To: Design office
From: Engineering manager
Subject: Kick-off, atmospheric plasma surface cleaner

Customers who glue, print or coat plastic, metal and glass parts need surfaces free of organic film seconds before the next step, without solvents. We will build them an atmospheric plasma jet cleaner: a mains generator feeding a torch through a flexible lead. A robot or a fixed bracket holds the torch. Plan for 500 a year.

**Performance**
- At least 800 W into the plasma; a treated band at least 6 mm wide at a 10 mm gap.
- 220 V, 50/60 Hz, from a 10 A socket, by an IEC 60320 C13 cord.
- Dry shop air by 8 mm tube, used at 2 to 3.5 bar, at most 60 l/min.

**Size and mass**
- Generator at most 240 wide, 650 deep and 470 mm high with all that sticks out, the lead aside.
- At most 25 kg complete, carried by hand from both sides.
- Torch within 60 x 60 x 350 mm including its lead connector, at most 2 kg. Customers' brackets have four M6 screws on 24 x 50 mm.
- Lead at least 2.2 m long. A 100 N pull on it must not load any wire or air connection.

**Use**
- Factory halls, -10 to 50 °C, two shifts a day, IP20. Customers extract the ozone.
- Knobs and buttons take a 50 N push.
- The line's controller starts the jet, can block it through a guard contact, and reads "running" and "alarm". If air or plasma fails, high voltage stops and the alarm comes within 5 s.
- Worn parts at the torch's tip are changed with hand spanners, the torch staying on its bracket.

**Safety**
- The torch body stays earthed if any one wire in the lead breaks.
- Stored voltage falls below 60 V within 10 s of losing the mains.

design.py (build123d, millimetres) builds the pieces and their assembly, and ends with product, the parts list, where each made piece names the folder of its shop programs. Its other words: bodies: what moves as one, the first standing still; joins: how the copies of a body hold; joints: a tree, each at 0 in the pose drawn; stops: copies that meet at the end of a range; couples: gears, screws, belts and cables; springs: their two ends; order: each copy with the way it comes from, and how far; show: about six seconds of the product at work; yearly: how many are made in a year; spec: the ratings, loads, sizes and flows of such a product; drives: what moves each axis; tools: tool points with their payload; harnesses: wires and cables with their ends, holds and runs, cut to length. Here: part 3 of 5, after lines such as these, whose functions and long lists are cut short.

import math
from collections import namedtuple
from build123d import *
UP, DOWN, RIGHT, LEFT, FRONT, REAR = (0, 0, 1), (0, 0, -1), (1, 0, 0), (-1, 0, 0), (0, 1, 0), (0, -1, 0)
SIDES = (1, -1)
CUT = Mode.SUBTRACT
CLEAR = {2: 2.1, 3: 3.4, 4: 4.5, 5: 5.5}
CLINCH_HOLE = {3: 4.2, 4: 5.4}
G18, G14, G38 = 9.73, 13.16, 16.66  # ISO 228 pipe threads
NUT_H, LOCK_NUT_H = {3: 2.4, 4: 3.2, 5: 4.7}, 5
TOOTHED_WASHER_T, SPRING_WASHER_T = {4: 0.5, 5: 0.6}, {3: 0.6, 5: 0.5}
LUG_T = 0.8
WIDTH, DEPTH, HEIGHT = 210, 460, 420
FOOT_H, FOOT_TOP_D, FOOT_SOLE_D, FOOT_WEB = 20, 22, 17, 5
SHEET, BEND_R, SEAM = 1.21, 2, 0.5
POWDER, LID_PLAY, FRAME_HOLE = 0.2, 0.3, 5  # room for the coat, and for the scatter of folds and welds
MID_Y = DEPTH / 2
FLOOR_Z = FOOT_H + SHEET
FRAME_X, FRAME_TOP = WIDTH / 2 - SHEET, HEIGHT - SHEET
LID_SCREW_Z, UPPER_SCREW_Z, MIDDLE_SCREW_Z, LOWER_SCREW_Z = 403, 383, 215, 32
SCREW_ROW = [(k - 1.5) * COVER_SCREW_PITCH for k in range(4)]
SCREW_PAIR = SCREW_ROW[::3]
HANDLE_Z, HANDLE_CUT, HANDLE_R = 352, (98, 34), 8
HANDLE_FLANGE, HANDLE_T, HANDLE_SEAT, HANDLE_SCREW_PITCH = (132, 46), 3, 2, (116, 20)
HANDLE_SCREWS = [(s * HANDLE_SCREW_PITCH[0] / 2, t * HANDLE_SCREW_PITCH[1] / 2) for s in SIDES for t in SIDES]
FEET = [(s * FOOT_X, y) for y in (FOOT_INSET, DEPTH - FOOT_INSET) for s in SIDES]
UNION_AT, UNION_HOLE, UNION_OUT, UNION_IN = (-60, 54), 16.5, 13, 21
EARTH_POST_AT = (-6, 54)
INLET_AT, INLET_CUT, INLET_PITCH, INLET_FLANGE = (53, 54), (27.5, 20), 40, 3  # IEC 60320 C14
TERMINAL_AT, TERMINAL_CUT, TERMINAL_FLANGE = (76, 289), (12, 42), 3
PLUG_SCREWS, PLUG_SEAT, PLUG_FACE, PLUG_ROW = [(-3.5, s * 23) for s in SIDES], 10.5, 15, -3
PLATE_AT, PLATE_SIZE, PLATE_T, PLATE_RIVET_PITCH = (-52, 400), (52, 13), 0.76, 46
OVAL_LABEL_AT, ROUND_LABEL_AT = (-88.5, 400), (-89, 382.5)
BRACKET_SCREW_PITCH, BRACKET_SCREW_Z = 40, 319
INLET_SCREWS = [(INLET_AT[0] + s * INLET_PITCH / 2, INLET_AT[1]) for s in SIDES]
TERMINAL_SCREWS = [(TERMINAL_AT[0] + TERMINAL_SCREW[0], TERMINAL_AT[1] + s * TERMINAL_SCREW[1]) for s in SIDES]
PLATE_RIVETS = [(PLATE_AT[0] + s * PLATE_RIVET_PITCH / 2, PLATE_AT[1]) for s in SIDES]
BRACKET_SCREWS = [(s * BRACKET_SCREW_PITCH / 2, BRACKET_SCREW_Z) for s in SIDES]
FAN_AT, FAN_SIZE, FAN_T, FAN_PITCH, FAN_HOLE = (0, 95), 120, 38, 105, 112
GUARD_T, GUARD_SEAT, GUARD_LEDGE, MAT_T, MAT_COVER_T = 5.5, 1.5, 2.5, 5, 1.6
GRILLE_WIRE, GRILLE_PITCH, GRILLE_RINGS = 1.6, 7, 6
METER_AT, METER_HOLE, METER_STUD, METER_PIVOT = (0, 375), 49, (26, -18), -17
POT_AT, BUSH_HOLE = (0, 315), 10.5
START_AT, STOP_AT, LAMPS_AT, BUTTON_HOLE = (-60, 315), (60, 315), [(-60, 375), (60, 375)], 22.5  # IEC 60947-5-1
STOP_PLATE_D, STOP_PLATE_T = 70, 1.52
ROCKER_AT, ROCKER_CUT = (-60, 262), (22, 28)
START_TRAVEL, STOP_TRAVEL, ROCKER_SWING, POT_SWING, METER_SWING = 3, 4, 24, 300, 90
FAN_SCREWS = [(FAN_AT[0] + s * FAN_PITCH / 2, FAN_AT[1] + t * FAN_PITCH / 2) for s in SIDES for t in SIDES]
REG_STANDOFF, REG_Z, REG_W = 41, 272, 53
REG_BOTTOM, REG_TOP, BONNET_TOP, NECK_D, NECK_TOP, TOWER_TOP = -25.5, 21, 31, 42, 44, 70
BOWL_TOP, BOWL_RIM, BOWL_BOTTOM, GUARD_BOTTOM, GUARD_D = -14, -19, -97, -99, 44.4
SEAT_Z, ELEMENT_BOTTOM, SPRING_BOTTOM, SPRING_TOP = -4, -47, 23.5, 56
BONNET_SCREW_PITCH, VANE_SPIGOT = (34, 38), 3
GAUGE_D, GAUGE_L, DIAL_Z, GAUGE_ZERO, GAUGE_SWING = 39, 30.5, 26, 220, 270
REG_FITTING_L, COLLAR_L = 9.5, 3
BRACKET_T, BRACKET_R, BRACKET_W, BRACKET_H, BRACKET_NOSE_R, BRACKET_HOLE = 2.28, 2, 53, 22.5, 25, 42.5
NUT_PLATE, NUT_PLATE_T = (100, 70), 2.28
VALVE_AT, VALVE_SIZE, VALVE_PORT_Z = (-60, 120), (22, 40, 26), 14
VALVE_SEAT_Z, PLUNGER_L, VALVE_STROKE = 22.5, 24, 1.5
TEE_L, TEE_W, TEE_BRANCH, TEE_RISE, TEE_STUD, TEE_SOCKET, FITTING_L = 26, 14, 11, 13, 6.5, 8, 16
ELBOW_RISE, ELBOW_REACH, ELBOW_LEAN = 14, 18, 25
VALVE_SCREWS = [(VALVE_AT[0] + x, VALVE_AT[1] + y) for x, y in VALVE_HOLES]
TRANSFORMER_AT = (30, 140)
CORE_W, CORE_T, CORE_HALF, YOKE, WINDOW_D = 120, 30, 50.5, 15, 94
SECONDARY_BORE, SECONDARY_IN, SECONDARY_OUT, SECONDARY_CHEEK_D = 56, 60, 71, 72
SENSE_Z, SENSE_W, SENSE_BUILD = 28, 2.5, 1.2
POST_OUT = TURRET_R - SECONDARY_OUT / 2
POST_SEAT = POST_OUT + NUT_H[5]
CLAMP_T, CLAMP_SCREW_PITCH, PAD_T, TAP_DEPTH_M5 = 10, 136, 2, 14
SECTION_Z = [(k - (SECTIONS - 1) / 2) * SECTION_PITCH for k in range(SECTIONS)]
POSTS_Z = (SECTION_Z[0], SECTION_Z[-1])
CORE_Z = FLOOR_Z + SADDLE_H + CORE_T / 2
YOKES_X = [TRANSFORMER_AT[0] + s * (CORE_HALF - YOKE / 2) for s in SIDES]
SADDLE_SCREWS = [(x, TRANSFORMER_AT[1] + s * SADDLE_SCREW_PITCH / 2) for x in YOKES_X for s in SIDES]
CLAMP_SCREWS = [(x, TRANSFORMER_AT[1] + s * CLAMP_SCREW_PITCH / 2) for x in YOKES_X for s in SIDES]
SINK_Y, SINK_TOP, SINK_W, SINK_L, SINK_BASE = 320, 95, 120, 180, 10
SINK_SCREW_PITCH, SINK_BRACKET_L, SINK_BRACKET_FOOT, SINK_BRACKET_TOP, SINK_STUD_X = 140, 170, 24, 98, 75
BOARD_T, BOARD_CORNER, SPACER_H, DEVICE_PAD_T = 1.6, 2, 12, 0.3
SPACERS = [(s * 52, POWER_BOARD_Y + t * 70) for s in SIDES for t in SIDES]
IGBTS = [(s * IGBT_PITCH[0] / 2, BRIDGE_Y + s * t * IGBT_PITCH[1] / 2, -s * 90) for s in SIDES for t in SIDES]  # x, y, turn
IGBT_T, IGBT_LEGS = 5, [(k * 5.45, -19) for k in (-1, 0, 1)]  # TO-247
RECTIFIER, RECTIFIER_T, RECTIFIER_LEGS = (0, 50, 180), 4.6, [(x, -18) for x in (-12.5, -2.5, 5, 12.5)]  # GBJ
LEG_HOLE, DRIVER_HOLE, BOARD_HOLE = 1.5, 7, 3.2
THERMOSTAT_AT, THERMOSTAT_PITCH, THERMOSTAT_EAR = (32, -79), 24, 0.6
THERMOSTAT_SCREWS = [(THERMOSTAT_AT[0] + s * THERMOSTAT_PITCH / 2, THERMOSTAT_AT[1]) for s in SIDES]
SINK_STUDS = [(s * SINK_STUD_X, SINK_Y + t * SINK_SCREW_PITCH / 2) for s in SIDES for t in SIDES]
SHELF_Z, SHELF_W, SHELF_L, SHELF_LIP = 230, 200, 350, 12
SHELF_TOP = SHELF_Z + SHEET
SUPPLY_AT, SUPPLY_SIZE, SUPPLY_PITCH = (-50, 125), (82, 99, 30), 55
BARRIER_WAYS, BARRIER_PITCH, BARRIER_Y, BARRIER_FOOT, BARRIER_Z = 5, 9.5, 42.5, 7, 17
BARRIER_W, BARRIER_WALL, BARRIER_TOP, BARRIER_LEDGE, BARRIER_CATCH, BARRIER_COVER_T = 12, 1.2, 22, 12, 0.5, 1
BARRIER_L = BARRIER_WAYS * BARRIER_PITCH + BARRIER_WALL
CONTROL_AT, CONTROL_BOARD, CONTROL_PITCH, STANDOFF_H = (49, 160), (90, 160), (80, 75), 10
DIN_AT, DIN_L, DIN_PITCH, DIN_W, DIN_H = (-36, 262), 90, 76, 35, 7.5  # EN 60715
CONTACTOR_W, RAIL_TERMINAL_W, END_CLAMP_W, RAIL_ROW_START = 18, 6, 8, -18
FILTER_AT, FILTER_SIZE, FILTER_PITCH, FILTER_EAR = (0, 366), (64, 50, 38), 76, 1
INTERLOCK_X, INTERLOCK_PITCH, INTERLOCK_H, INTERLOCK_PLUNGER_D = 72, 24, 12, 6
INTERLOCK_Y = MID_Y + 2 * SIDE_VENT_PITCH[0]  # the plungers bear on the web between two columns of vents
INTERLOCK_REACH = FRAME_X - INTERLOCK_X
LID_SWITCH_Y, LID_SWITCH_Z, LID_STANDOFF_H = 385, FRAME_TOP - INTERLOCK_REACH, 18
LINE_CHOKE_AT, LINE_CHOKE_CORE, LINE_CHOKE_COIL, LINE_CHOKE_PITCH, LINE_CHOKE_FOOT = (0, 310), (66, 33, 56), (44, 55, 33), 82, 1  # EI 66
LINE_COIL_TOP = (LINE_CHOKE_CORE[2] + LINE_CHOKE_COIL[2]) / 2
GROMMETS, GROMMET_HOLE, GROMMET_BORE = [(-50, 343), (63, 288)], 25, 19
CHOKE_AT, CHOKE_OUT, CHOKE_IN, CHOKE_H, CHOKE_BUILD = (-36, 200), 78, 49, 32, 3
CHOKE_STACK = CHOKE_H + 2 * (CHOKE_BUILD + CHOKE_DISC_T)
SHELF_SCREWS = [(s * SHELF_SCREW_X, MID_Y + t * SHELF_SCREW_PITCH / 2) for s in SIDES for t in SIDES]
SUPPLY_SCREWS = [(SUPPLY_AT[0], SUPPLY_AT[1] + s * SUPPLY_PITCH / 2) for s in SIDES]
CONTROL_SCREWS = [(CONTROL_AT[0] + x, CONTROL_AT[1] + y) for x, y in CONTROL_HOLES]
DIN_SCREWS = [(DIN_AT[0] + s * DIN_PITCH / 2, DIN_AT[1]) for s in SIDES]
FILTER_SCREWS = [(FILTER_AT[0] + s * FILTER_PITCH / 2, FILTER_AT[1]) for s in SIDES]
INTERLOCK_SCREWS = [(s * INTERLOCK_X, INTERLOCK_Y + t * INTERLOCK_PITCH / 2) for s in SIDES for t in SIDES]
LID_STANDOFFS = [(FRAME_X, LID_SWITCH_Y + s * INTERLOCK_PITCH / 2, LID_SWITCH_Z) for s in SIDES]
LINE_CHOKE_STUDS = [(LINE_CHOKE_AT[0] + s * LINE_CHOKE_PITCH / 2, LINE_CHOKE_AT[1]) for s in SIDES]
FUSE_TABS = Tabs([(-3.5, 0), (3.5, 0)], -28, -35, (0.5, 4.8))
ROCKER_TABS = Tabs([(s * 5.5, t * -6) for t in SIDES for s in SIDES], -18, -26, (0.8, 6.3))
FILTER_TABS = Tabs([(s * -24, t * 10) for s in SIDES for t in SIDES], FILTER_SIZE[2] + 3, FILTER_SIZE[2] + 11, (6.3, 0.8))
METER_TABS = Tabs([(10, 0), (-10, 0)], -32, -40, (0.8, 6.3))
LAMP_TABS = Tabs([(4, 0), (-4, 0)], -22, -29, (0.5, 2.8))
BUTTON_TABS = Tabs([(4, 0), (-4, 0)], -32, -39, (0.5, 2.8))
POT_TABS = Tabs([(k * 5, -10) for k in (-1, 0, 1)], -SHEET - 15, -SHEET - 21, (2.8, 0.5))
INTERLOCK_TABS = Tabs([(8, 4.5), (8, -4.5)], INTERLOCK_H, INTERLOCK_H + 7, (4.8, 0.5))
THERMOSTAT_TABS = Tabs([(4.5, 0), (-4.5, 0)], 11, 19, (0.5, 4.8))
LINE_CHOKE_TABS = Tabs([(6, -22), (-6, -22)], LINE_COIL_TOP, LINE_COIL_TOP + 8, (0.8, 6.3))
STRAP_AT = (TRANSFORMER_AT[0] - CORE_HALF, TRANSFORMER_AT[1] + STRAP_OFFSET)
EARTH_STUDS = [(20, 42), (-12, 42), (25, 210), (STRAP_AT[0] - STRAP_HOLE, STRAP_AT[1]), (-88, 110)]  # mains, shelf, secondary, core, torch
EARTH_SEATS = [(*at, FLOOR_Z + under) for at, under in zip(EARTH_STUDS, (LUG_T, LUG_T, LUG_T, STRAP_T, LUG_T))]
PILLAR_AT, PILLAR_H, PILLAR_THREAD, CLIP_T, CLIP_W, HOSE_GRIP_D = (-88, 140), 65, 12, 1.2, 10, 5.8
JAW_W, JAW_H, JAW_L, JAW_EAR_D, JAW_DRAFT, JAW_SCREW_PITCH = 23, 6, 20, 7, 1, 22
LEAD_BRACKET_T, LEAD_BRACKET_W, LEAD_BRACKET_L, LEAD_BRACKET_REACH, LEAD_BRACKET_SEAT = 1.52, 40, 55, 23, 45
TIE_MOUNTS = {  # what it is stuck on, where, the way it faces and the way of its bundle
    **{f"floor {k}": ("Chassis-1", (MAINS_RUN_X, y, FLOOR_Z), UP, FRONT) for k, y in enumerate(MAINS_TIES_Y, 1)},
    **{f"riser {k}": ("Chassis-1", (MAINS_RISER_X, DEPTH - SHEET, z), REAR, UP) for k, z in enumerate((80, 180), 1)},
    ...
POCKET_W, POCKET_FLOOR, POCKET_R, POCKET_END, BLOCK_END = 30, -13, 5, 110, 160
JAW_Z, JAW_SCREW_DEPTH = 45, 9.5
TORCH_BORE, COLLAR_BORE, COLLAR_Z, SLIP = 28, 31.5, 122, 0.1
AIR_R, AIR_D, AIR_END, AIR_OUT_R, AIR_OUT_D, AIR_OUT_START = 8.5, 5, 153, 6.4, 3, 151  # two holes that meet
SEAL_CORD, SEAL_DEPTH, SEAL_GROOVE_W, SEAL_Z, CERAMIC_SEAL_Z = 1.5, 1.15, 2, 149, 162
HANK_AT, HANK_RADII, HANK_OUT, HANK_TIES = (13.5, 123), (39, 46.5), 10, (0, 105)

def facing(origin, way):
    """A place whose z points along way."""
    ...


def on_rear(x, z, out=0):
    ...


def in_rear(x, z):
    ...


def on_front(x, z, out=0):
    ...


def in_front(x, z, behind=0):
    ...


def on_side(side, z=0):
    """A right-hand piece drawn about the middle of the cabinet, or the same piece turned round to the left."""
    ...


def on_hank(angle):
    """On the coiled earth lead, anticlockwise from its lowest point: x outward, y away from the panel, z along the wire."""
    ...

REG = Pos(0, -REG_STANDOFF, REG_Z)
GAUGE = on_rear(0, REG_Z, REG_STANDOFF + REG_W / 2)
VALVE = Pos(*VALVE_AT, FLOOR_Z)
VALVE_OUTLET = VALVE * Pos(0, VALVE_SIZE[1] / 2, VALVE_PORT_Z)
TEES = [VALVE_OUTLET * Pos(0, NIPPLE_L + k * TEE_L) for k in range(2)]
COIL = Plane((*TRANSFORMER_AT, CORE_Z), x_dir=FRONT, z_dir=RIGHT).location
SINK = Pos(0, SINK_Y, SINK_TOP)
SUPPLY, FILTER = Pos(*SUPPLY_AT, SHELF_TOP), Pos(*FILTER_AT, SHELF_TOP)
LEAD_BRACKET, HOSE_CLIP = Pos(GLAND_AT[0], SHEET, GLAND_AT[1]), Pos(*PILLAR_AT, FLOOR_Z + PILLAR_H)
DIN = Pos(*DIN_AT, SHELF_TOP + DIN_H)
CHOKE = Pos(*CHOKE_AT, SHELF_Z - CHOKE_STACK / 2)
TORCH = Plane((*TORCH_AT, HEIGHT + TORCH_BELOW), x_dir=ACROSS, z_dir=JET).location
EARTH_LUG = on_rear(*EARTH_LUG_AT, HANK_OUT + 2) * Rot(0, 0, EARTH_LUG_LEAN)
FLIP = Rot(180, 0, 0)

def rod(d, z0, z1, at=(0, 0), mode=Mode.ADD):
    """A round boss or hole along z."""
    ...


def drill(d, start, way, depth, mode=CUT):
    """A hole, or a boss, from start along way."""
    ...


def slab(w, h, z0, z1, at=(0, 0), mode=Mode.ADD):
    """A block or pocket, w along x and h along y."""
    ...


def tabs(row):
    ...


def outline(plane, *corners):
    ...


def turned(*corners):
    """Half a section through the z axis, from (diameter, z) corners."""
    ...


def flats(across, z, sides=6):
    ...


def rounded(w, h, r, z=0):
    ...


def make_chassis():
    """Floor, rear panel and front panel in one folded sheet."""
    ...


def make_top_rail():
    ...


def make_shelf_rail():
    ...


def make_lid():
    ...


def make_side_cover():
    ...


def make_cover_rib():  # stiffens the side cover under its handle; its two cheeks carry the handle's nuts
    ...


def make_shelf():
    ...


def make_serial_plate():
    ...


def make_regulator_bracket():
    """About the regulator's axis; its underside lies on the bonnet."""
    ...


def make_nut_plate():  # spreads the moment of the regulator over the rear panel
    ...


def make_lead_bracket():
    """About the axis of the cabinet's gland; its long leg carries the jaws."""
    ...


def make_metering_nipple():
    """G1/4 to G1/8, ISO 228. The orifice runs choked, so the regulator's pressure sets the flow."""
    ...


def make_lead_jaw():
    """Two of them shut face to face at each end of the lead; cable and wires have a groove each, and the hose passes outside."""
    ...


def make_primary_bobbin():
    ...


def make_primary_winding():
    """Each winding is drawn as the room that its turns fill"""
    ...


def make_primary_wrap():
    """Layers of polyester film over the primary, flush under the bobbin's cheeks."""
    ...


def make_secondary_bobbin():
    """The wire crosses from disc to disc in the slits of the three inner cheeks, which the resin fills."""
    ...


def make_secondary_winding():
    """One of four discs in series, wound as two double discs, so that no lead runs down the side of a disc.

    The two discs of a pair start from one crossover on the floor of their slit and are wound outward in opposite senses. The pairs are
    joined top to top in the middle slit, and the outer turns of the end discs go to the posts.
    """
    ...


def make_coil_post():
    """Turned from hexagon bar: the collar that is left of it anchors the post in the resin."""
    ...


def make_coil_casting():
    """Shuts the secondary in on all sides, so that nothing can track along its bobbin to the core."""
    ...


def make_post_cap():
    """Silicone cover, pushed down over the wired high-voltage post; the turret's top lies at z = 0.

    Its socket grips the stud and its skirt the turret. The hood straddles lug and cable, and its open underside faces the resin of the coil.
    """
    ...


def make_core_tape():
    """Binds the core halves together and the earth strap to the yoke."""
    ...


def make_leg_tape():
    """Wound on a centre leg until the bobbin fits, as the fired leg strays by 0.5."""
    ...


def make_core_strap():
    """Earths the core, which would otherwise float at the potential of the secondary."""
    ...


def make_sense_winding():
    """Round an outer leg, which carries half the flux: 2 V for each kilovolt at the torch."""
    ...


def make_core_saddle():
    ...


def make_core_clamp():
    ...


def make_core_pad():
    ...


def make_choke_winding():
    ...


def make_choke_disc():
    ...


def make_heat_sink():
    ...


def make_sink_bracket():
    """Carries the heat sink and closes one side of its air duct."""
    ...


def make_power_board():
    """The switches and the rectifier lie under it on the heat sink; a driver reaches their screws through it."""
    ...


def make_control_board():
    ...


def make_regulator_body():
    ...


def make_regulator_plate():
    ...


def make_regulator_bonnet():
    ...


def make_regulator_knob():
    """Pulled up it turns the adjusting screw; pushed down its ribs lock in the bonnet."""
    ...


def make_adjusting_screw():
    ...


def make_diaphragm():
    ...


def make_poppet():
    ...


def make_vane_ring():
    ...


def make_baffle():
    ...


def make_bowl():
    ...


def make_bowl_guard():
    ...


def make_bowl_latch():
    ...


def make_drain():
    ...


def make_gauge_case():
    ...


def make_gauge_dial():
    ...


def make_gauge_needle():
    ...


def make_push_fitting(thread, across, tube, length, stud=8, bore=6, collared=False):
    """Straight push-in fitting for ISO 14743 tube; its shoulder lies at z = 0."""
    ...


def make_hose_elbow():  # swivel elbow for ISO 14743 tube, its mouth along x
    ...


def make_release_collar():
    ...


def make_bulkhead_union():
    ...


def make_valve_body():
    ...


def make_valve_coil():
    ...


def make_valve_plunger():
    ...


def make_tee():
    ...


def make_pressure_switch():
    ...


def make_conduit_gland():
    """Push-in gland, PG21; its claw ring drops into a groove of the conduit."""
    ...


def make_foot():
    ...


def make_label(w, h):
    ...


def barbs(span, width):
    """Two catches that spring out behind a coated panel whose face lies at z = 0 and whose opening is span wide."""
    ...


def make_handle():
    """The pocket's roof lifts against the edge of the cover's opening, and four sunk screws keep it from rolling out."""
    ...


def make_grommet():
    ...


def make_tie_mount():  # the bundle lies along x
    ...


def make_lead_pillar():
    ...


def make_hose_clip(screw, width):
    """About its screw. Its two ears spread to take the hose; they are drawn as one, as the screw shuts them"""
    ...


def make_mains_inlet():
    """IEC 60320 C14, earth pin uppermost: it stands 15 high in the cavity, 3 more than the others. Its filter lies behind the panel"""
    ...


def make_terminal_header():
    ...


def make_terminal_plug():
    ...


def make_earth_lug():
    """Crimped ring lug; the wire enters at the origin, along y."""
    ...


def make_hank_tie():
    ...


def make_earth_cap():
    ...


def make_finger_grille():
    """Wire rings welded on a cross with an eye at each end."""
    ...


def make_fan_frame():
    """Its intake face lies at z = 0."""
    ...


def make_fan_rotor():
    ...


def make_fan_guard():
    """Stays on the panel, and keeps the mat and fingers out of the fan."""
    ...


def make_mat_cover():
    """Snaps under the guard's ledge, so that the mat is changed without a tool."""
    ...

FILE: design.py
def make_ammeter_case():
    with BuildPart() as case:
        extrude(rounded(64, 56, 2), 4)
        rod(METER_HOLE - 1, METER_TABS.root, 0)
        tabs(METER_TABS)
        for s in SIDES:
            rod(3, -10, 0, (s * METER_STUD[0], METER_STUD[1]))
        rod(1.6, -4, 4, (0, METER_PIVOT), CUT)
        with BuildSketch(Plane.XY.offset(4)):
            for count, length in ((26, 2.5), (6, 5)):
                with Locations((0, METER_PIVOT)), PolarLocations(33 + length / 2, count, 90 - METER_SWING / 2, METER_SWING, endpoint=True):
                    Rectangle(length, 0.4)
        extrude(amount=-0.25, mode=CUT)
    return case.part


def make_ammeter_window():
    with BuildPart() as window:
        extrude(rounded(64, 56, 2, 4), 6)
        slab(61, 53, 4, 8.5, mode=CUT)
    return window.part


def make_ammeter_needle():
    with BuildPart() as needle:
        slab(35, 0.7, 5, 5.5, (17.5, 0))
        rod(5, 4.8, 6)
        rod(1.5, -4, 5)
    return needle.part


def make_lamp():
    with BuildPart() as lamp:
        rod(25, 0, 12)
        fillet(lamp.edges().group_by(Axis.Z)[-1], 4)
        rod(28, 0, 4)
        rod(22, -18, 0)
        rod(19, LAMP_TABS.root, 0)
        tabs(LAMP_TABS)
    return lamp.part


def make_potentiometer():
    with BuildPart() as pot:
        rod(28, POT_TABS.root, -SHEET)
        rod(10, -SHEET, 7)
        rod(6.05, -8, 7, mode=CUT)
        tabs(POT_TABS)
    return pot.part


def make_potentiometer_shaft():
    with BuildPart() as shaft:
        rod(6, -8, 20)
        slab(6, 3, 9, 20, (0, 3), CUT)
    return shaft.part


def make_power_knob():
    with BuildPart() as knob:
        revolve(turned((20, 1), (30, 1), (30, 3), (24, 6), (22, 23), (0, 23), (0, 9), (20, 9)), Axis.Z)
        with PolarLocations(12.6, 12, 15):
            rod(4, 10, 23, mode=CUT)
        slab(1, 9, 22.5, 23, (0, 6.5), CUT)  # pointer
        add(make_potentiometer_shaft(), mode=CUT)
    return knob.part


def make_button_body(travel):
    """Bezel, barrel and contact block of a 22 mm operator."""
    with BuildPart() as body:
        rod(28, 0, 6)
        chamfer(body.edges().group_by(Axis.Z)[-1], 1)
        rod(22, -18, 0)
        slab(15, 15, BUTTON_TABS.root, -18)
        tabs(BUTTON_TABS)
        rod(16.2, 0, 6, mode=CUT)
        rod(18.2, -2 - travel, 0, mode=CUT)
    return body.part


def make_start_button():
    with BuildPart() as button:
        rod(16, 0, 10)
        fillet(button.edges().group_by(Axis.Z)[-1], 1)
        rod(18, -2, 0)
    return button.part


def make_stop_button():
    with BuildPart() as button:
        rod(38, 14, 24)
        fillet(button.edges().group_by(Axis.Z)[-1], 6)
        rod(16, 0, 14)
        rod(18, -2, 0)
    return button.part


def make_mains_switch():
    w, h = ROCKER_CUT
    with BuildPart() as case:
        extrude(rounded(w + 3, h + 3, 1.5), 2)
        extrude(rounded(w - 0.2, h - 0.2, 1), ROCKER_TABS.root)
        barbs(w, 10)
        slab(w - 3, h - 3, -8, 2, mode=CUT)
        drill(2.1, (1 - w / 2, 0, 0), RIGHT, w - 2)
        tabs(ROCKER_TABS)
    return case.part


def make_mains_rocker():
    w, h = ROCKER_CUT
    with BuildPart() as rocker:
        extrude(outline(Plane.YZ, (3 - h / 2, -3), (h / 2 - 3, -3), (h / 2 - 3, 6), (0, 4.5), (3 - h / 2, 6)), w / 2 - 1.7, both=True)
        drill(2, (1.1 - w / 2, 0, 0), RIGHT, w - 2.2, Mode.ADD)
    return rocker.part


def make_fuse_holder():
    with BuildPart() as holder:
        revolve(turned((0, FUSE_TABS.root), (10, FUSE_TABS.root), (10, -12), (12, -12), (12, 0), (16, 0), (16, 3), (13, 3), (12.5, 11),
                       (0, 11)), Axis.Z)
        slab(1.2, 13, 9.5, 11, mode=CUT)
        tabs(FUSE_TABS)
    return holder.part


# ---------------------------------------------------------------- bought: electrics inside

def make_core_half():
    """EC120 ferrite; its ground faces lie at z = 0."""
    with BuildPart() as core:
        slab(CORE_W, CORE_T, 0, CORE_HALF)
        rod(WINDOW_D, 0, CORE_HALF - YOKE, mode=CUT)
        rod(CORE_T, 0, CORE_HALF - YOKE)
    return core.part


def make_choke_core():
    with BuildPart() as core:
        Cylinder(CHOKE_OUT / 2, CHOKE_H)
        Hole(CHOKE_IN / 2)
        fillet(core.edges().filter_by(GeomType.CIRCLE), 1)
    return core.part


def make_power_device(w, top, bottom, thick, legs):
    """A package that lies flat about its screw hole, with its legs bent up through the board."""
    with BuildPart() as device:
        slab(w, top - bottom, 0, thick, (0, (top + bottom) / 2))
        Hole(CLEAR[3] / 2)
        for x, y in legs:
            slab(1.2, bottom - y, 2.1, 2.7, (x, (bottom + y) / 2))
            slab(1.2, 0.6, 2.1, SPACER_H + BOARD_T + 1.2, (x, y))
    return device.part


def make_device_pad():
    with BuildPart() as pad:
        slab(22, 29, 0, DEVICE_PAD_T, (0, -5.5))
        Hole(BOARD_HOLE / 2)
    return pad.part


def make_thermostat():
    with BuildPart() as thermostat:
        with BuildSketch():
            SlotCenterToCenter(THERMOSTAT_PITCH, 7)
        extrude(amount=THERMOSTAT_EAR)
        rod(16, 0, THERMOSTAT_TABS.root)
        tabs(THERMOSTAT_TABS)
        with GridLocations(THERMOSTAT_PITCH, 0, 2, 1):
            Hole(CLEAR[3] / 2)
    return thermostat.part


def make_spacer():
    with BuildPart() as spacer:
        extrude(flats(5.5, 0), SPACER_H)
        rod(3, -5.5, 0)
        rod(3, SPACER_H - 7, SPACER_H, mode=CUT)
    return spacer.part


def make_supply():
    """Caged 24 V supply, open at its front end for the barrier strip."""
    w, l, h = SUPPLY_SIZE
    with BuildPart() as supply:
        slab(w, l, 0, h)
        slab(w - 3, l - 2 * BARRIER_Y, BARRIER_FOOT, h, (0, BARRIER_Y), CUT)
        with Locations((0, -7)), GridLocations(7, 26, 10, 3):
            slab(3, 20, h - 1, h, mode=CUT)
        with GridLocations(0, SUPPLY_PITCH, 1, 2):
            rod(3, 0, 6, mode=CUT)
    return supply.part


def make_barrier_strip():
    with BuildPart() as strip:
        slab(BARRIER_L - 2 * BARRIER_WALL, BARRIER_W, BARRIER_FOOT, BARRIER_LEDGE)
        slab(BARRIER_L, BARRIER_W, BARRIER_LEDGE, BARRIER_Z)
        with GridLocations(BARRIER_PITCH, 0, BARRIER_WAYS + 1, 1):
            slab(BARRIER_WALL, BARRIER_W, BARRIER_Z, BARRIER_TOP)
        with GridLocations(BARRIER_PITCH, 0, BARRIER_WAYS, 1):
            rod(3.5, BARRIER_Z, BARRIER_Z + LUG_T)
            rod(6.5, BARRIER_Z + LUG_T, BARRIER_Z + 3)
            slab(0.8, 6.5, BARRIER_Z + 2, BARRIER_Z + 3, mode=CUT)
    return strip.part


def make_barrier_cover():
    """Snaps over the supply's screws, which stay live when an interlock has opened; its lips lie before and behind the barriers."""
    inner, roof, foot = BARRIER_L + 2 * SLIP, BARRIER_TOP + BARRIER_COVER_T, BARRIER_LEDGE - 2
    with BuildPart() as cover:
        slab(inner + 2 * BARRIER_COVER_T, BARRIER_W + 2 * (BARRIER_COVER_T - SLIP), foot, roof)
        slab(inner, BARRIER_W + SLIP, foot, BARRIER_TOP, mode=CUT)
        slab(inner, 2 * BARRIER_W, foot, BARRIER_TOP - BARRIER_COVER_T, mode=CUT)
        for s in SIDES:
            extrude(outline(Plane.XZ, (s * inner / 2, foot), (s * (BARRIER_L / 2 - BARRIER_CATCH), BARRIER_LEDGE), (s * inner / 2, BARRIER_LEDGE)),
                    BARRIER_W / 3, both=True)
    return cover.part


def make_line_choke_coil():
    """Drawn solid over the core's middle leg"""
    w, l, h = LINE_CHOKE_COIL
    with BuildPart() as coil:
        extrude(rounded(w, l, 6, LINE_COIL_TOP), -h)
        tabs(LINE_CHOKE_TABS)
    return coil.part


def make_line_choke_core():
    w, l, h = LINE_CHOKE_CORE
    with BuildPart() as core:
        slab(w, l, 0, h)
        extrude(rounded(LINE_CHOKE_PITCH + 12, 20, 4), LINE_CHOKE_FOOT)
        slab(LINE_CHOKE_COIL[0], l, h - LINE_COIL_TOP, LINE_COIL_TOP, mode=CUT)
        with GridLocations(LINE_CHOKE_PITCH, 0, 2, 1):
            Hole(FRAME_HOLE / 2)
    return core.part


def make_mains_filter():
    l, w, h = FILTER_SIZE
    with BuildPart() as can:
        extrude(rounded(l, w, 3), h)
        extrude(rounded(FILTER_PITCH + 11, 20, 5), FILTER_EAR)
        with GridLocations(FILTER_PITCH, 0, 2, 1):
            Hole(CLEAR[4] / 2)
    return can.part

def make_filter_bushing():
    with BuildPart() as bushing:
        rod(10, FILTER_SIZE[2], FILTER_TABS.root)
        slab(*FILTER_TABS.size, FILTER_TABS.root, FILTER_TABS.tip)
    return bushing.part


def make_din_rail():
    """EN 60715 top-hat rail; its top lies at z = 0."""
    with BuildPart() as rail:
        slab(DIN_L, DIN_W, -1, 0)
        slab(DIN_L, 27, -DIN_H, 0)
        slab(DIN_L, 25, 1 - DIN_H, 0, mode=CUT)
        with GridLocations(DIN_PITCH, 0, 2, 1):
            Hole(CLEAR[4] / 2)
    return rail.part


def make_rail_device(w, l, shoulder, nose_l, h, entries=()):
    """A stepped housing that snaps on the rail, with wire entries in its shoulders."""
    with BuildPart() as device:
        slab(w, l, -4, shoulder)
        slab(w, nose_l, shoulder, h)
        slab(w, DIN_W + 0.1, -1.05, 0, mode=CUT)
        slab(w, DIN_W - 1.2, -4, 0, mode=CUT)
        for at in entries:
            rod(4, shoulder - 8, shoulder, at, CUT)
    return device.part


def make_interlock():
    """About its screws."""
    with BuildPart() as switch:
        slab(28, INTERLOCK_PITCH + 10, 0, INTERLOCK_H, (7, 0))
        drill(INTERLOCK_PLUNGER_D, (0, 0, INTERLOCK_H / 2), RIGHT, INTERLOCK_REACH)
        with GridLocations(0, INTERLOCK_PITCH, 1, 2):
            Hole(BOARD_HOLE / 2)
        tabs(INTERLOCK_TABS)
    return switch.part


# ---------------------------------------------------------------- standard parts

HEADS = {"ISO7045": {2: (4, 1.6), 3: (5.6, 2.4), 4: (8, 3.1), 5: (9.5, 3.7)}, "ISO7380": {4: (7.6, 2.2), 5: (9.5, 2.75)},
         "ISO4762": {4: (7, 4), 5: (8.5, 5)}, "wafer": {4: (8, 0.9)}}


def make_screw(standard, d, length):
    across, high = HEADS[standard][d]
    with BuildPart() as screw:
        rod(across, 0, high)
        fillet(screw.edges().group_by(Axis.Z)[-1], high * (0.1 if standard == "ISO4762" else 0.7))
        rod(d, -length, 0)
        if standard == "ISO7045":
            with PolarLocations(0, 2, angular_range=180):
                slab(d, d / 5, high / 2, high, mode=CUT)
        else:
            extrude(flats(0.6 * d, high), -max(high / 2, 1.5), mode=CUT)
    return screw.part


def make_set_screw(d, length):
    with BuildPart() as screw:
        rod(d, -length, 0)
        chamfer(screw.edges().group_by(Axis.Z)[0], 0.12 * d)
        extrude(flats(d / 2, 0), -0.6 * d, mode=CUT)
    return screw.part


def make_nut(d, across, high, sides=6):
    with BuildPart() as nut:
        extrude(flats(across, 0, sides), high)
        Hole(d / 2)
    return nut.part


def make_ring(bore, d, high):
    """A washer, disc or sleeve; a coil spring is drawn as the sleeve that it fills"""
    with BuildPart() as ring:
        rod(d, 0, high)
        if bore:
            Hole(bore / 2)
    return ring.part


def make_toothed_washer(d):
    """DIN 6797 A; its twisted teeth are drawn flat"""
    with BuildPart() as washer:
        with BuildSketch():
            Circle(d)
            Circle((d + 0.3) / 2, mode=CUT)
            with PolarLocations(d, 8):
                Rectangle(2, 1.2, mode=CUT)
        extrude(amount=TOOTHED_WASHER_T[d])
    return washer.part


def make_clinch_nut(d):
    across, high = {3: (6.3, 1.5), 4: (7.9, 2)}[d]
    with BuildPart() as nut:
        rod(across, 0, high)
        rod(CLINCH_HOLE[d], -0.9, 0)
        Hole(d / 2)
    return nut.part


def make_rivet():
    with BuildPart() as rivet:
        revolve(turned((0, 1.2), (2.2, 0.9), (3.5, 0), (2, 0), (2, -2), (3.5, -2), (2.2, -2.9), (0, -3.2)), Axis.Z)
    return rivet.part


def make_o_ring(bore):
    with BuildPart() as ring:
        Torus((bore + SEAL_CORD) / 2, SEAL_CORD / 2)
    return ring.part


# ---------------------------------------------------------------- assembly

COVER_ROWS = ((SCREW_ROW, LOWER_SCREW_Z), (SCREW_PAIR, MIDDLE_SCREW_Z), (SCREW_ROW, UPPER_SCREW_Z), (SCREW_ROW, LID_SCREW_Z))
COVER_SCREWS = [(y, z) for row, z in COVER_ROWS for y in row]
HANDLES = [on_side(s) * Plane((WIDTH / 2, 0, HANDLE_Z), x_dir=FRONT, z_dir=RIGHT).location for s in SIDES]
REG_PORTS = [REG * facing((s * REG_W / 2, 0, 0), (s, 0, 0)) for s in SIDES]
VALVE_INLET = VALVE * facing((0, -VALVE_SIZE[1] / 2, VALVE_PORT_Z), REAR)
ELBOW = TEES[1] * Plane((0, TEE_L, 0), x_dir=UP, z_dir=FRONT).location * Rot(0, 0, -ELBOW_LEAN)
COIL_POSTS = [COIL * facing((0, SECONDARY_OUT / 2, z), FRONT) for z in POSTS_Z]
POST_WAY = Vector(REAR).rotate(Axis.Z, -35)
POST_CAP = Plane((COIL_POSTS[0] * Pos(0, 0, POST_OUT)).position, x_dir=POST_WAY, z_dir=UP).location
JAWS = {"torch": TORCH * Pos(0, POCKET_FLOOR + JAW_H, JAW_Z),
        "cabinet": LEAD_BRACKET * Plane((LEAD_BRACKET_REACH - JAW_H, LEAD_BRACKET_SEAT, 0), x_dir=DOWN, z_dir=FRONT).location}
JAW_SEATS = [place * Plane((s * JAW_SCREW_PITCH / 2, JAW_H, 0), x_dir=LEFT, z_dir=FRONT).location for place in JAWS.values() for s in SIDES]
TORCH_CLIP = JAW_SEATS[0]
TORCH_INLET = TORCH * Pos(0, AIR_R, POCKET_END) * FLIP
*IGBT_PLACES, RECTIFIER_PLACE = [SINK * Location((x, y, 0), turn) for x, y, turn in (*IGBTS, RECTIFIER)]
DEVICE_SEATS = [*[place * Pos(0, 0, DEVICE_PAD_T + IGBT_T) for place in IGBT_PLACES], RECTIFIER_PLACE * Pos(0, 0, RECTIFIER_T)]
PRESSURE_SWITCHES, THERMOSTAT = [place * Pos(0, TEE_BRANCH, TEE_RISE) for place in TEES], SINK * Pos(*THERMOSTAT_AT)
INTERLOCKS = [*[Location((s * INTERLOCK_X, INTERLOCK_Y, SHELF_TOP), 90 - 90 * s) for s in SIDES],
              Plane((FRAME_X - LID_STANDOFF_H, LID_SWITCH_Y, LID_SWITCH_Z), x_dir=UP, z_dir=LEFT).location]  # right cover, left cover, lid
LINE_CHOKE = Pos(*LINE_CHOKE_AT, SHELF_Z) * FLIP
CONTACTOR = DIN * Pos(RAIL_ROW_START + CONTACTOR_W / 2, 0)
POT, STOP = on_front(*POT_AT) * Rot(0, 0, POT_SWING / 2), on_front(*STOP_AT, STOP_PLATE_T)
RAIL_TERMINALS_X = [RAIL_ROW_START + CONTACTOR_W + (k + 0.5) * RAIL_TERMINAL_W for k in range(3)]
CONTACTOR_SHOULDER, CONTACTOR_ENTRIES = 44, [(s * 4.5, y) for y in (-35, 35, 27) for s in SIDES]  # in, out, coil
TERMINAL_SHOULDER, TERMINAL_ENTRIES = 29, [(0, y) for y in (-28, -16, 16, 28)]

if __name__ == "__main__":
    top_rail, shelf_rail, side_cover, sink_bracket = make_top_rail(), make_shelf_rail(), make_side_cover(), make_sink_bracket()
    secondary, coil_post, core_half, leg_tape = make_secondary_winding(), make_coil_post(), make_core_half(), make_leg_tape()
    saddle, core_clamp, core_pad, choke_disc = make_core_saddle(), make_core_clamp(), make_core_pad(), make_choke_disc()
    foot, handle, grommet, gland, collar = make_foot(), make_handle(), make_grommet(), make_conduit_gland(), make_release_collar()
    lamp, interlock, spacer, device_pad, rivet = make_lamp(), make_interlock(), make_spacer(), make_device_pad(), make_rivet()
    hank_tie, tie_mount, cover_rib, filter_bushing = make_hank_tie(), make_tie_mount(), make_cover_rib(), make_filter_bushing()
    interlock_plunger = make_ring(0, INTERLOCK_PLUNGER_D, INTERLOCK_REACH)
    igbt = make_power_device(15.9, 6.2, -14.8, IGBT_T, IGBT_LEGS)
    regulator_fitting = make_push_fitting(G38, 17, 8, REG_FITTING_L, collared=True)
    rail_terminal = make_rail_device(RAIL_TERMINAL_W, 68, TERMINAL_SHOULDER, 20, 32, TERMINAL_ENTRIES)
    end_clamp = make_rail_device(END_CLAMP_W, 44, 18, 20, 28)
    clinch_m3, clinch_m4, standoff, stud = make_clinch_nut(3), make_clinch_nut(4), make_ring(3, CLINCH_HOLE[3], STANDOFF_H), make_ring(0, 4, 12)
    nut_m3, nut_m4, nut_m5 = make_nut(3, 5.5, NUT_H[3]), make_nut(4, 7, NUT_H[4]), make_nut(5, 8, NUT_H[5])
    button_nut, lid_standoff = make_nut(22, 27, 5, 8), make_ring(3, CLINCH_HOLE[3], LID_STANDOFF_H)
    lead_jaw, tee, pressure_switch = make_lead_jaw(), make_tee(), make_pressure_switch()
    toothed_m4, toothed_m5, washer_m5 = make_toothed_washer(4), make_toothed_washer(5), make_ring(5.3, 10, 1)
    spring_m3, spring_m5, lock_nut_m4 = make_ring(3.2, 7, SPRING_WASHER_T[3]), make_ring(5.3, 10, SPRING_WASHER_T[5]), make_nut(4, 7, LOCK_NUT_H)
    pan_m3x6, pan_m3x8, pan_m3x10, pan_m3x16, pan_m3x20 = (make_screw("ISO7045", 3, length) for length in (6, 8, 10, 16, 20))
    pan_m4x6, pan_m4x8, pan_m4x10, pan_m4x12 = (make_screw("ISO7045", 4, length) for length in (6, 8, 10, 12))
    pan_m2x10, cap_m4x50 = make_screw("ISO7045", 2, 10), make_screw("ISO4762", 4, 50)
    wafer_m4x6, wafer_m4x8 = make_screw("wafer", 4, 6), make_screw("wafer", 4, 8)
    button_m4x8, button_m5x12 = make_screw("ISO7380", 4, 8), make_screw("ISO7380", 5, 12)
    cap_m5x20, cap_m5x50 = make_screw("ISO4762", 5, 20), make_screw("ISO4762", 5, 50)

    assembly = Compound(children=[
        make_chassis(),  # Chassis-1
        *[on_side(s) * top_rail for s in SIDES],  # Top rail
        *[on_side(s) * shelf_rail for s in SIDES],  # Shelf rail
        Pos(0, MID_Y) * make_lid(),  # Lid-1
        *[on_side(s) * side_cover for s in SIDES],  # Side cover
        *[on_side(s) * cover_rib for s in SIDES],  # Cover rib
        *[place * handle for place in HANDLES],  # Handle
        *[place * Pos(*at, -2 * SHEET) * FLIP * clinch_m4 for place in HANDLES for at in HANDLE_SCREWS],  # Handle nut
        *[place * Pos(*at, HANDLE_SEAT) * wafer_m4x8 for place in HANDLES for at in HANDLE_SCREWS],  # Handle screw
        *[on_side(s) * facing((FRAME_X - SHEET, y, z), LEFT) * clinch_m4 for s in SIDES for y, z in COVER_SCREWS],  # Cover nut
        *[on_side(s) * facing((WIDTH / 2 + LID_PLAY * (z == LID_SCREW_Z), y, z), RIGHT) * wafer_m4x6
          for s in SIDES for y, z in COVER_SCREWS],  # Cover screw
        *[Pos(*at) * foot for at in FEET],  # Foot
        *[Pos(*at, FLOOR_Z) * clinch_m4 for at in FEET],  # Foot nut
        *[Pos(*at, FOOT_H - FOOT_WEB) * FLIP * pan_m4x10 for at in FEET],  # Foot screw

        on_rear(*PLATE_AT) * make_serial_plate(),  # Serial plate-1
        *[on_rear(*at, PLATE_T) * rivet for at in PLATE_RIVETS],  # Plate rivet
        on_rear(*OVAL_LABEL_AT) * make_label(19, 13),  # Oval label-1
        on_rear(*ROUND_LABEL_AT) * make_ring(0, 20.5, 0.15),  # Round label-1
        on_rear(*INLET_AT) * make_mains_inlet(),  # Mains inlet-1
        on_rear(*TERMINAL_AT) * make_terminal_header(),  # Terminal header-1
        on_rear(*TERMINAL_AT) * make_terminal_plug(),  # Terminal plug-1
        *[on_rear(*TERMINAL_AT) * Pos(*at, PLUG_SEAT) * pan_m2x10 for at in PLUG_SCREWS],  # Plug screw
        *[in_rear(*at) * clinch_m3 for at in INLET_SCREWS + TERMINAL_SCREWS],  # Socket nut
        *[on_rear(*at, INLET_FLANGE) * pan_m3x8 for at in INLET_SCREWS],  # Socket screw
        *[on_rear(*at, TERMINAL_FLANGE) * pan_m3x8 for at in TERMINAL_SCREWS],  # Socket screw
        in_rear(*EARTH_POST_AT) * toothed_m5,  # Earth post washer-1
        in_rear(*EARTH_POST_AT) * Pos(0, 0, TOOTHED_WASHER_T[5]) * make_screw("ISO7045", 5, 12),  # Earth post-1
        on_rear(*EARTH_POST_AT) * make_nut(5, 8, 2.5),  # Earth post nut-1
        on_rear(*EARTH_POST_AT, 2.5 + LUG_T) * make_earth_cap(),  # Earth cap-1
        EARTH_LUG * Rot(0, 35, 0) * make_earth_lug(),  # Earth lug-1
        *[on_hank(angle) * hank_tie for angle in HANK_TIES],  # Hank tie
        *[Pos(*at, FOOT_H) * stud for at in EARTH_STUDS],  # Earth stud
        *[Pos(*at) * toothed_m4 for at in EARTH_SEATS],  # Earth washer
        *[Pos(*at) * Pos(0, 0, TOOTHED_WASHER_T[4]) * nut_m4 for at in EARTH_SEATS],  # Earth nut
        *[Plane(at, x_dir=along, z_dir=up).location * tie_mount for _, at, up, along in TIE_MOUNTS.values()],  # Tie mount
        Pos(*PILLAR_AT, FLOOR_Z) * make_lead_pillar(),  # Lead pillar-1
        HOSE_CLIP * make_hose_clip(4, CLIP_W),  # Hose clip-1
        *[place * pan_m4x12 for place in (Pos(*PILLAR_AT, FOOT_H) * FLIP, HOSE_CLIP * Pos(0, 0, 2 * CLIP_T))],  # Pillar screw
        LEAD_BRACKET * make_lead_bracket(),  # Lead bracket-1
        *[JAWS["cabinet"] * facing((s * JAW_SCREW_PITCH / 2, -JAW_H - LEAD_BRACKET_T, 0), REAR) * clinch_m3 for s in SIDES],  # Jaw nut

        REG * Pos(0, 0, BONNET_TOP) * make_regulator_bracket(),  # Regulator bracket-1
        in_rear(0, BRACKET_SCREW_Z) * make_nut_plate(),  # Nut plate-1
        *[in_rear(*at) * Pos(0, 0, NUT_PLATE_T) * clinch_m4 for at in BRACKET_SCREWS],  # Bracket nut
        *[on_rear(*at, BRACKET_T) * pan_m4x10 for at in BRACKET_SCREWS],  # Bracket screw
        REG * make_regulator_body(),  # Regulator body-1
        GAUGE * Pos(0, REG_BOTTOM + 5) * make_regulator_plate(),  # Regulator plate-1
        REG * make_regulator_bonnet(),  # Regulator bonnet-1
        *[REG * Pos(0, 0, REG_TOP + 5) * at * pan_m4x10 for at in GridLocations(*BONNET_SCREW_PITCH, 2, 2)],  # Bonnet screw
        REG * Pos(0, 0, BONNET_TOP + BRACKET_T) * make_nut(NECK_D, 48, 7, 8),  # Ring nut-1
        REG * make_regulator_knob(),  # Regulator knob-1
        REG * make_adjusting_screw(),  # Adjusting screw-1
        REG * Pos(0, 0, SPRING_TOP) * make_nut(8, 20, 6),  # Adjusting nut-1
        REG * Pos(0, 0, SPRING_BOTTOM) * make_ring(13, 18, SPRING_TOP - SPRING_BOTTOM),  # Main spring-1
        REG * make_diaphragm(),  # Diaphragm-1
        REG * make_poppet(),  # Poppet-1
        REG * Pos(0, 0, BOWL_TOP) * make_ring(4.6, 5.8, SEAT_Z - 4 - BOWL_TOP),  # Poppet spring-1
        REG * make_vane_ring(),  # Vane ring-1
        REG * Pos(0, 0, ELEMENT_BOTTOM) * make_ring(17, 23, BOWL_RIM - 3 - ELEMENT_BOTTOM),  # Filter element-1
        REG * make_baffle(),  # Baffle-1
        REG * make_bowl(),  # Bowl-1
        REG * Pos(0, 0, (BOWL_TOP + BOWL_RIM) / 2) * make_o_ring(42),  # Bowl seal-1
        REG * make_bowl_guard(),  # Bowl guard-1
        REG * make_bowl_latch(),  # Bowl latch-1
        REG * make_drain(),  # Drain-1
        GAUGE * make_gauge_case(),  # Gauge case-1
        GAUGE * make_gauge_dial(),  # Gauge dial-1
        GAUGE * Rot(0, 0, GAUGE_ZERO) * make_gauge_needle(),  # Gauge needle-1
        GAUGE * Pos(0, 0, GAUGE_L - 1.5) * make_ring(0, GAUGE_D - 4.5, 1),  # Gauge glass-1
        *[port * regulator_fitting for port in REG_PORTS],  # Regulator fitting
        *[port * Pos(0, 0, REG_FITTING_L) * collar for port in REG_PORTS],  # Fitting collar
        on_rear(*UNION_AT) * make_bulkhead_union(),  # Bulkhead union-1
        on_rear(*UNION_AT, UNION_OUT - COLLAR_L) * collar,  # Union collar-1
        in_rear(*UNION_AT) * make_nut(16, 19, 4),  # Union nut-1

        VALVE * make_valve_body(),  # Valve body-1
        VALVE * make_valve_coil(),  # Valve coil-1
        VALVE * Pos(0, 0, VALVE_SEAT_Z) * make_valve_plunger(),  # Valve plunger-1
        VALVE * Pos(0, 0, VALVE_SEAT_Z + PLUNGER_L - 10) * make_ring(3, 4, 10 + VALVE_STROKE),  # Valve spring-1
        *[Pos(*at, FOOT_H) * FLIP * pan_m4x6 for at in VALVE_SCREWS],  # Valve screw
        VALVE_INLET * make_push_fitting(G14, 14, 8, FITTING_L),  # Valve fitting-1
        VALVE_OUTLET * Plane((0, 0, 0), x_dir=UP, z_dir=FRONT).location * make_metering_nipple(),  # Metering nipple-1
        *[place * tee for place in TEES],  # Tee
        PRESSURE_SWITCHES[0] * pressure_switch,  # Pressure switch-1
        PRESSURE_SWITCHES[1] * pressure_switch,  # Blockage switch-1
        ELBOW * make_hose_elbow(),  # Hose elbow-1

        *[COIL * turn * core_half for turn in (Pos(), FLIP)],  # Core half
        *[COIL * turn * Pos(0, 0, (CORE_HALF - YOKE) / 2) * leg_tape for turn in (Pos(), FLIP)],  # Leg tape
        COIL * make_primary_bobbin(),  # Primary bobbin-1
        COIL * make_primary_winding(),  # Primary winding-1
        COIL * make_primary_wrap(),  # Primary wrap-1
        COIL * make_secondary_bobbin(),  # Secondary bobbin-1
        *[COIL * Pos(0, 0, z) * secondary for z in SECTION_Z],  # Secondary winding
        *[place * coil_post for place in COIL_POSTS],  # Coil post
        COIL * make_coil_casting(),  # Coil casting-1
        *[place * Pos(0, 0, POST_OUT) * nut_m5 for place in COIL_POSTS],  # Post nut
        *[place * Pos(0, 0, POST_SEAT + lugs * LUG_T) * spring_m5 for lugs, place in enumerate(COIL_POSTS, 1)],  # Post washer
        *[place * Pos(0, 0, POST_SEAT + lugs * LUG_T + SPRING_WASHER_T[5]) * nut_m5 for lugs, place in enumerate(COIL_POSTS, 1)],  # Post nut
        POST_CAP * make_post_cap(),  # Post cap-1
        COIL * make_core_tape(),  # Core tape-1
        Pos(*STRAP_AT, FLOOR_Z) * make_core_strap(),  # Core strap-1
        COIL * Pos(0, 0, SENSE_Z) * make_sense_winding(),  # Sense winding-1
        *[Pos(x, TRANSFORMER_AT[1], FLOOR_Z) * saddle for x in YOKES_X],  # Core saddle
        *[Pos(x, TRANSFORMER_AT[1], CORE_Z + CORE_T / 2) * core_pad for x in YOKES_X],  # Core pad
        *[Pos(x, TRANSFORMER_AT[1], CORE_Z + CORE_T / 2 + PAD_T) * core_clamp for x in YOKES_X],  # Core clamp
        *[Pos(*at, CORE_Z + CORE_T / 2 + PAD_T + CLAMP_T) * washer_m5 for at in CLAMP_SCREWS],  # Clamp washer
        *[Pos(*at, CORE_Z + CORE_T / 2 + PAD_T + CLAMP_T + 1) * cap_m5x50 for at in CLAMP_SCREWS],  # Clamp screw
        *[Pos(*at, FOOT_H) * FLIP * button_m5x12 for at in SADDLE_SCREWS],  # Saddle screw
        CHOKE * make_choke_core(),  # Choke core-1
        CHOKE * make_choke_winding(),  # Choke winding-1
        *[CHOKE * turn * Pos(0, 0, -CHOKE_STACK / 2) * choke_disc for turn in (FLIP, Pos())],  # Choke disc
        Pos(*CHOKE_AT, SHELF_TOP) * make_screw("ISO4762", 5, 60),  # Choke screw-1
        Pos(*CHOKE_AT, SHELF_Z - CHOKE_STACK) * FLIP * washer_m5,  # Choke washer-1
        Pos(*CHOKE_AT, SHELF_Z - CHOKE_STACK - 1) * FLIP * make_nut(5, 8, 6.2),  # Choke nut-1

        SINK * make_heat_sink(),  # Heat sink-1
        *[Location((0, SINK_Y, FLOOR_Z), turn) * sink_bracket for turn in (0, 180)],  # Sink bracket
        *[facing((s * (SINK_W / 2 + SHEET), SINK_Y + t * SINK_SCREW_PITCH / 2, SINK_TOP - SINK_BASE / 2), (s, 0, 0)) * pan_m4x10
          for s in SIDES for t in SIDES],  # Sink screw
        *[Pos(*at, FOOT_H) * stud for at in SINK_STUDS],  # Sink stud
        *[Pos(*at, FLOOR_Z + SHEET) * lock_nut_m4 for at in SINK_STUDS],  # Sink nut
        *[place * device_pad for place in IGBT_PLACES],  # IGBT pad
        *[place * Pos(0, 0, DEVICE_PAD_T) * igbt for place in IGBT_PLACES],  # IGBT
        RECTIFIER_PLACE * make_power_device(30, 6, -14, RECTIFIER_T, RECTIFIER_LEGS),  # Rectifier-1
        *[seat * spring_m3 for seat in DEVICE_SEATS],  # Device washer
        *[seat * Pos(0, 0, SPRING_WASHER_T[3]) * pan_m3x10 for seat in DEVICE_SEATS],  # Device screw
        THERMOSTAT * make_thermostat(),  # Thermostat-1
        *[SINK * Pos(*at, THERMOSTAT_EAR) * pan_m3x6 for at in THERMOSTAT_SCREWS],  # Thermostat screw
        *[SINK * Pos(*at) * spacer for at in SPACERS],  # Spacer
        SINK * Pos(0, 0, SPACER_H) * make_power_board(),  # Power board-1
        *[SINK * Pos(*at, SPACER_H + BOARD_T) * pan_m3x6 for at in SPACERS],  # Power board screw
        in_front(*FAN_AT) * make_fan_frame(),  # Fan frame-1
        in_front(*FAN_AT) * make_fan_rotor(),  # Fan rotor-1
        on_front(*FAN_AT) * make_fan_guard(),  # Fan guard-1
        on_front(*FAN_AT, GUARD_T) * make_ring(0, FAN_SIZE, MAT_T),  # Fan mat-1
        on_front(*FAN_AT) * make_mat_cover(),  # Mat cover-1
        *[on_front(*at, GUARD_SEAT) * cap_m4x50 for at in FAN_SCREWS],  # Fan screw
        in_front(*FAN_AT, FAN_T) * make_finger_grille(),  # Finger grille-1

        *[in_front(*at, FAN_T + GRILLE_WIRE) * lock_nut_m4 for at in FAN_SCREWS],  # Fan nut

        Pos(0, 0, SHELF_Z) * make_shelf(),  # Shelf-1
        *[Pos(*at, SHELF_Z - SHEET) * FLIP * clinch_m4 for at in SHELF_SCREWS],  # Shelf nut
        *[Pos(*at, SHELF_TOP) * button_m4x8 for at in SHELF_SCREWS],  # Shelf screw
        *[Pos(*at, SHELF_Z) * grommet for at in GROMMETS],  # Grommet
        SUPPLY * make_supply(),  # Auxiliary supply-1
        SUPPLY * Pos(0, BARRIER_Y) * make_barrier_strip(),  # Barrier strip-1
        SUPPLY * Pos(0, BARRIER_Y) * make_barrier_cover(),  # Barrier cover-1
        *[Pos(*at, SHELF_Z) * FLIP * pan_m3x6 for at in SUPPLY_SCREWS],  # Supply screw
        *[Pos(*at, SHELF_Z) * standoff for at in CONTROL_SCREWS],  # Standoff
        Pos(*CONTROL_AT, SHELF_Z + STANDOFF_H) * make_control_board(),  # Control board-1
        *[Pos(*at, SHELF_Z + STANDOFF_H + BOARD_T) * pan_m3x6 for at in CONTROL_SCREWS],  # Control board screw
        FILTER * make_mains_filter(),  # Mains filter-1
        *[FILTER * Pos(*at) * filter_bushing for at in FILTER_TABS.places],  # Filter bushing
        DIN * make_din_rail(),  # DIN rail-1
        *[Pos(*at, SHELF_Z) * FLIP * clinch_m4 for at in FILTER_SCREWS + DIN_SCREWS],  # Deck nut
        *[Pos(*at, SHELF_TOP + FILTER_EAR) * pan_m4x8 for at in FILTER_SCREWS + DIN_SCREWS],  # Deck screw
        CONTACTOR * make_rail_device(CONTACTOR_W, 82, CONTACTOR_SHOULDER, 45, 60, CONTACTOR_ENTRIES),  # Contactor-1
        *[DIN * Pos(x, 0) * rail_terminal for x in RAIL_TERMINALS_X[:2]],  # Rail terminal
        DIN * Pos(RAIL_TERMINALS_X[2], 0) * rail_terminal,  # Earth terminal-1
        *[DIN * Pos(s * (END_CLAMP_W / 2 - RAIL_ROW_START), 0) * end_clamp for s in SIDES],  # End clamp
        *[place * interlock for place in INTERLOCKS],  # Interlock switch
        *[place * facing((0, 0, INTERLOCK_H / 2), RIGHT) * interlock_plunger for place in INTERLOCKS],  # Interlock plunger
        *[Pos(*at, SHELF_Z) * FLIP * clinch_m3 for at in INTERLOCK_SCREWS],  # Interlock nut
        *[facing(at, LEFT) * lid_standoff for at in LID_STANDOFFS],  # Interlock standoff
        *[place * Pos(0, s * INTERLOCK_PITCH / 2, INTERLOCK_H) * pan_m3x16 for place in INTERLOCKS for s in SIDES],  # Interlock screw
        LINE_CHOKE * make_line_choke_core(),  # Line choke core-1
        LINE_CHOKE * make_line_choke_coil(),  # Line choke coil-1
        *[Pos(*at, SHELF_TOP) * FLIP * stud for at in LINE_CHOKE_STUDS],  # Line choke stud
        *[Pos(*at, SHELF_Z - LINE_CHOKE_FOOT) * FLIP * lock_nut_m4 for at in LINE_CHOKE_STUDS],  # Line choke nut

        on_front(*METER_AT) * make_ammeter_case(),  # Ammeter case-1
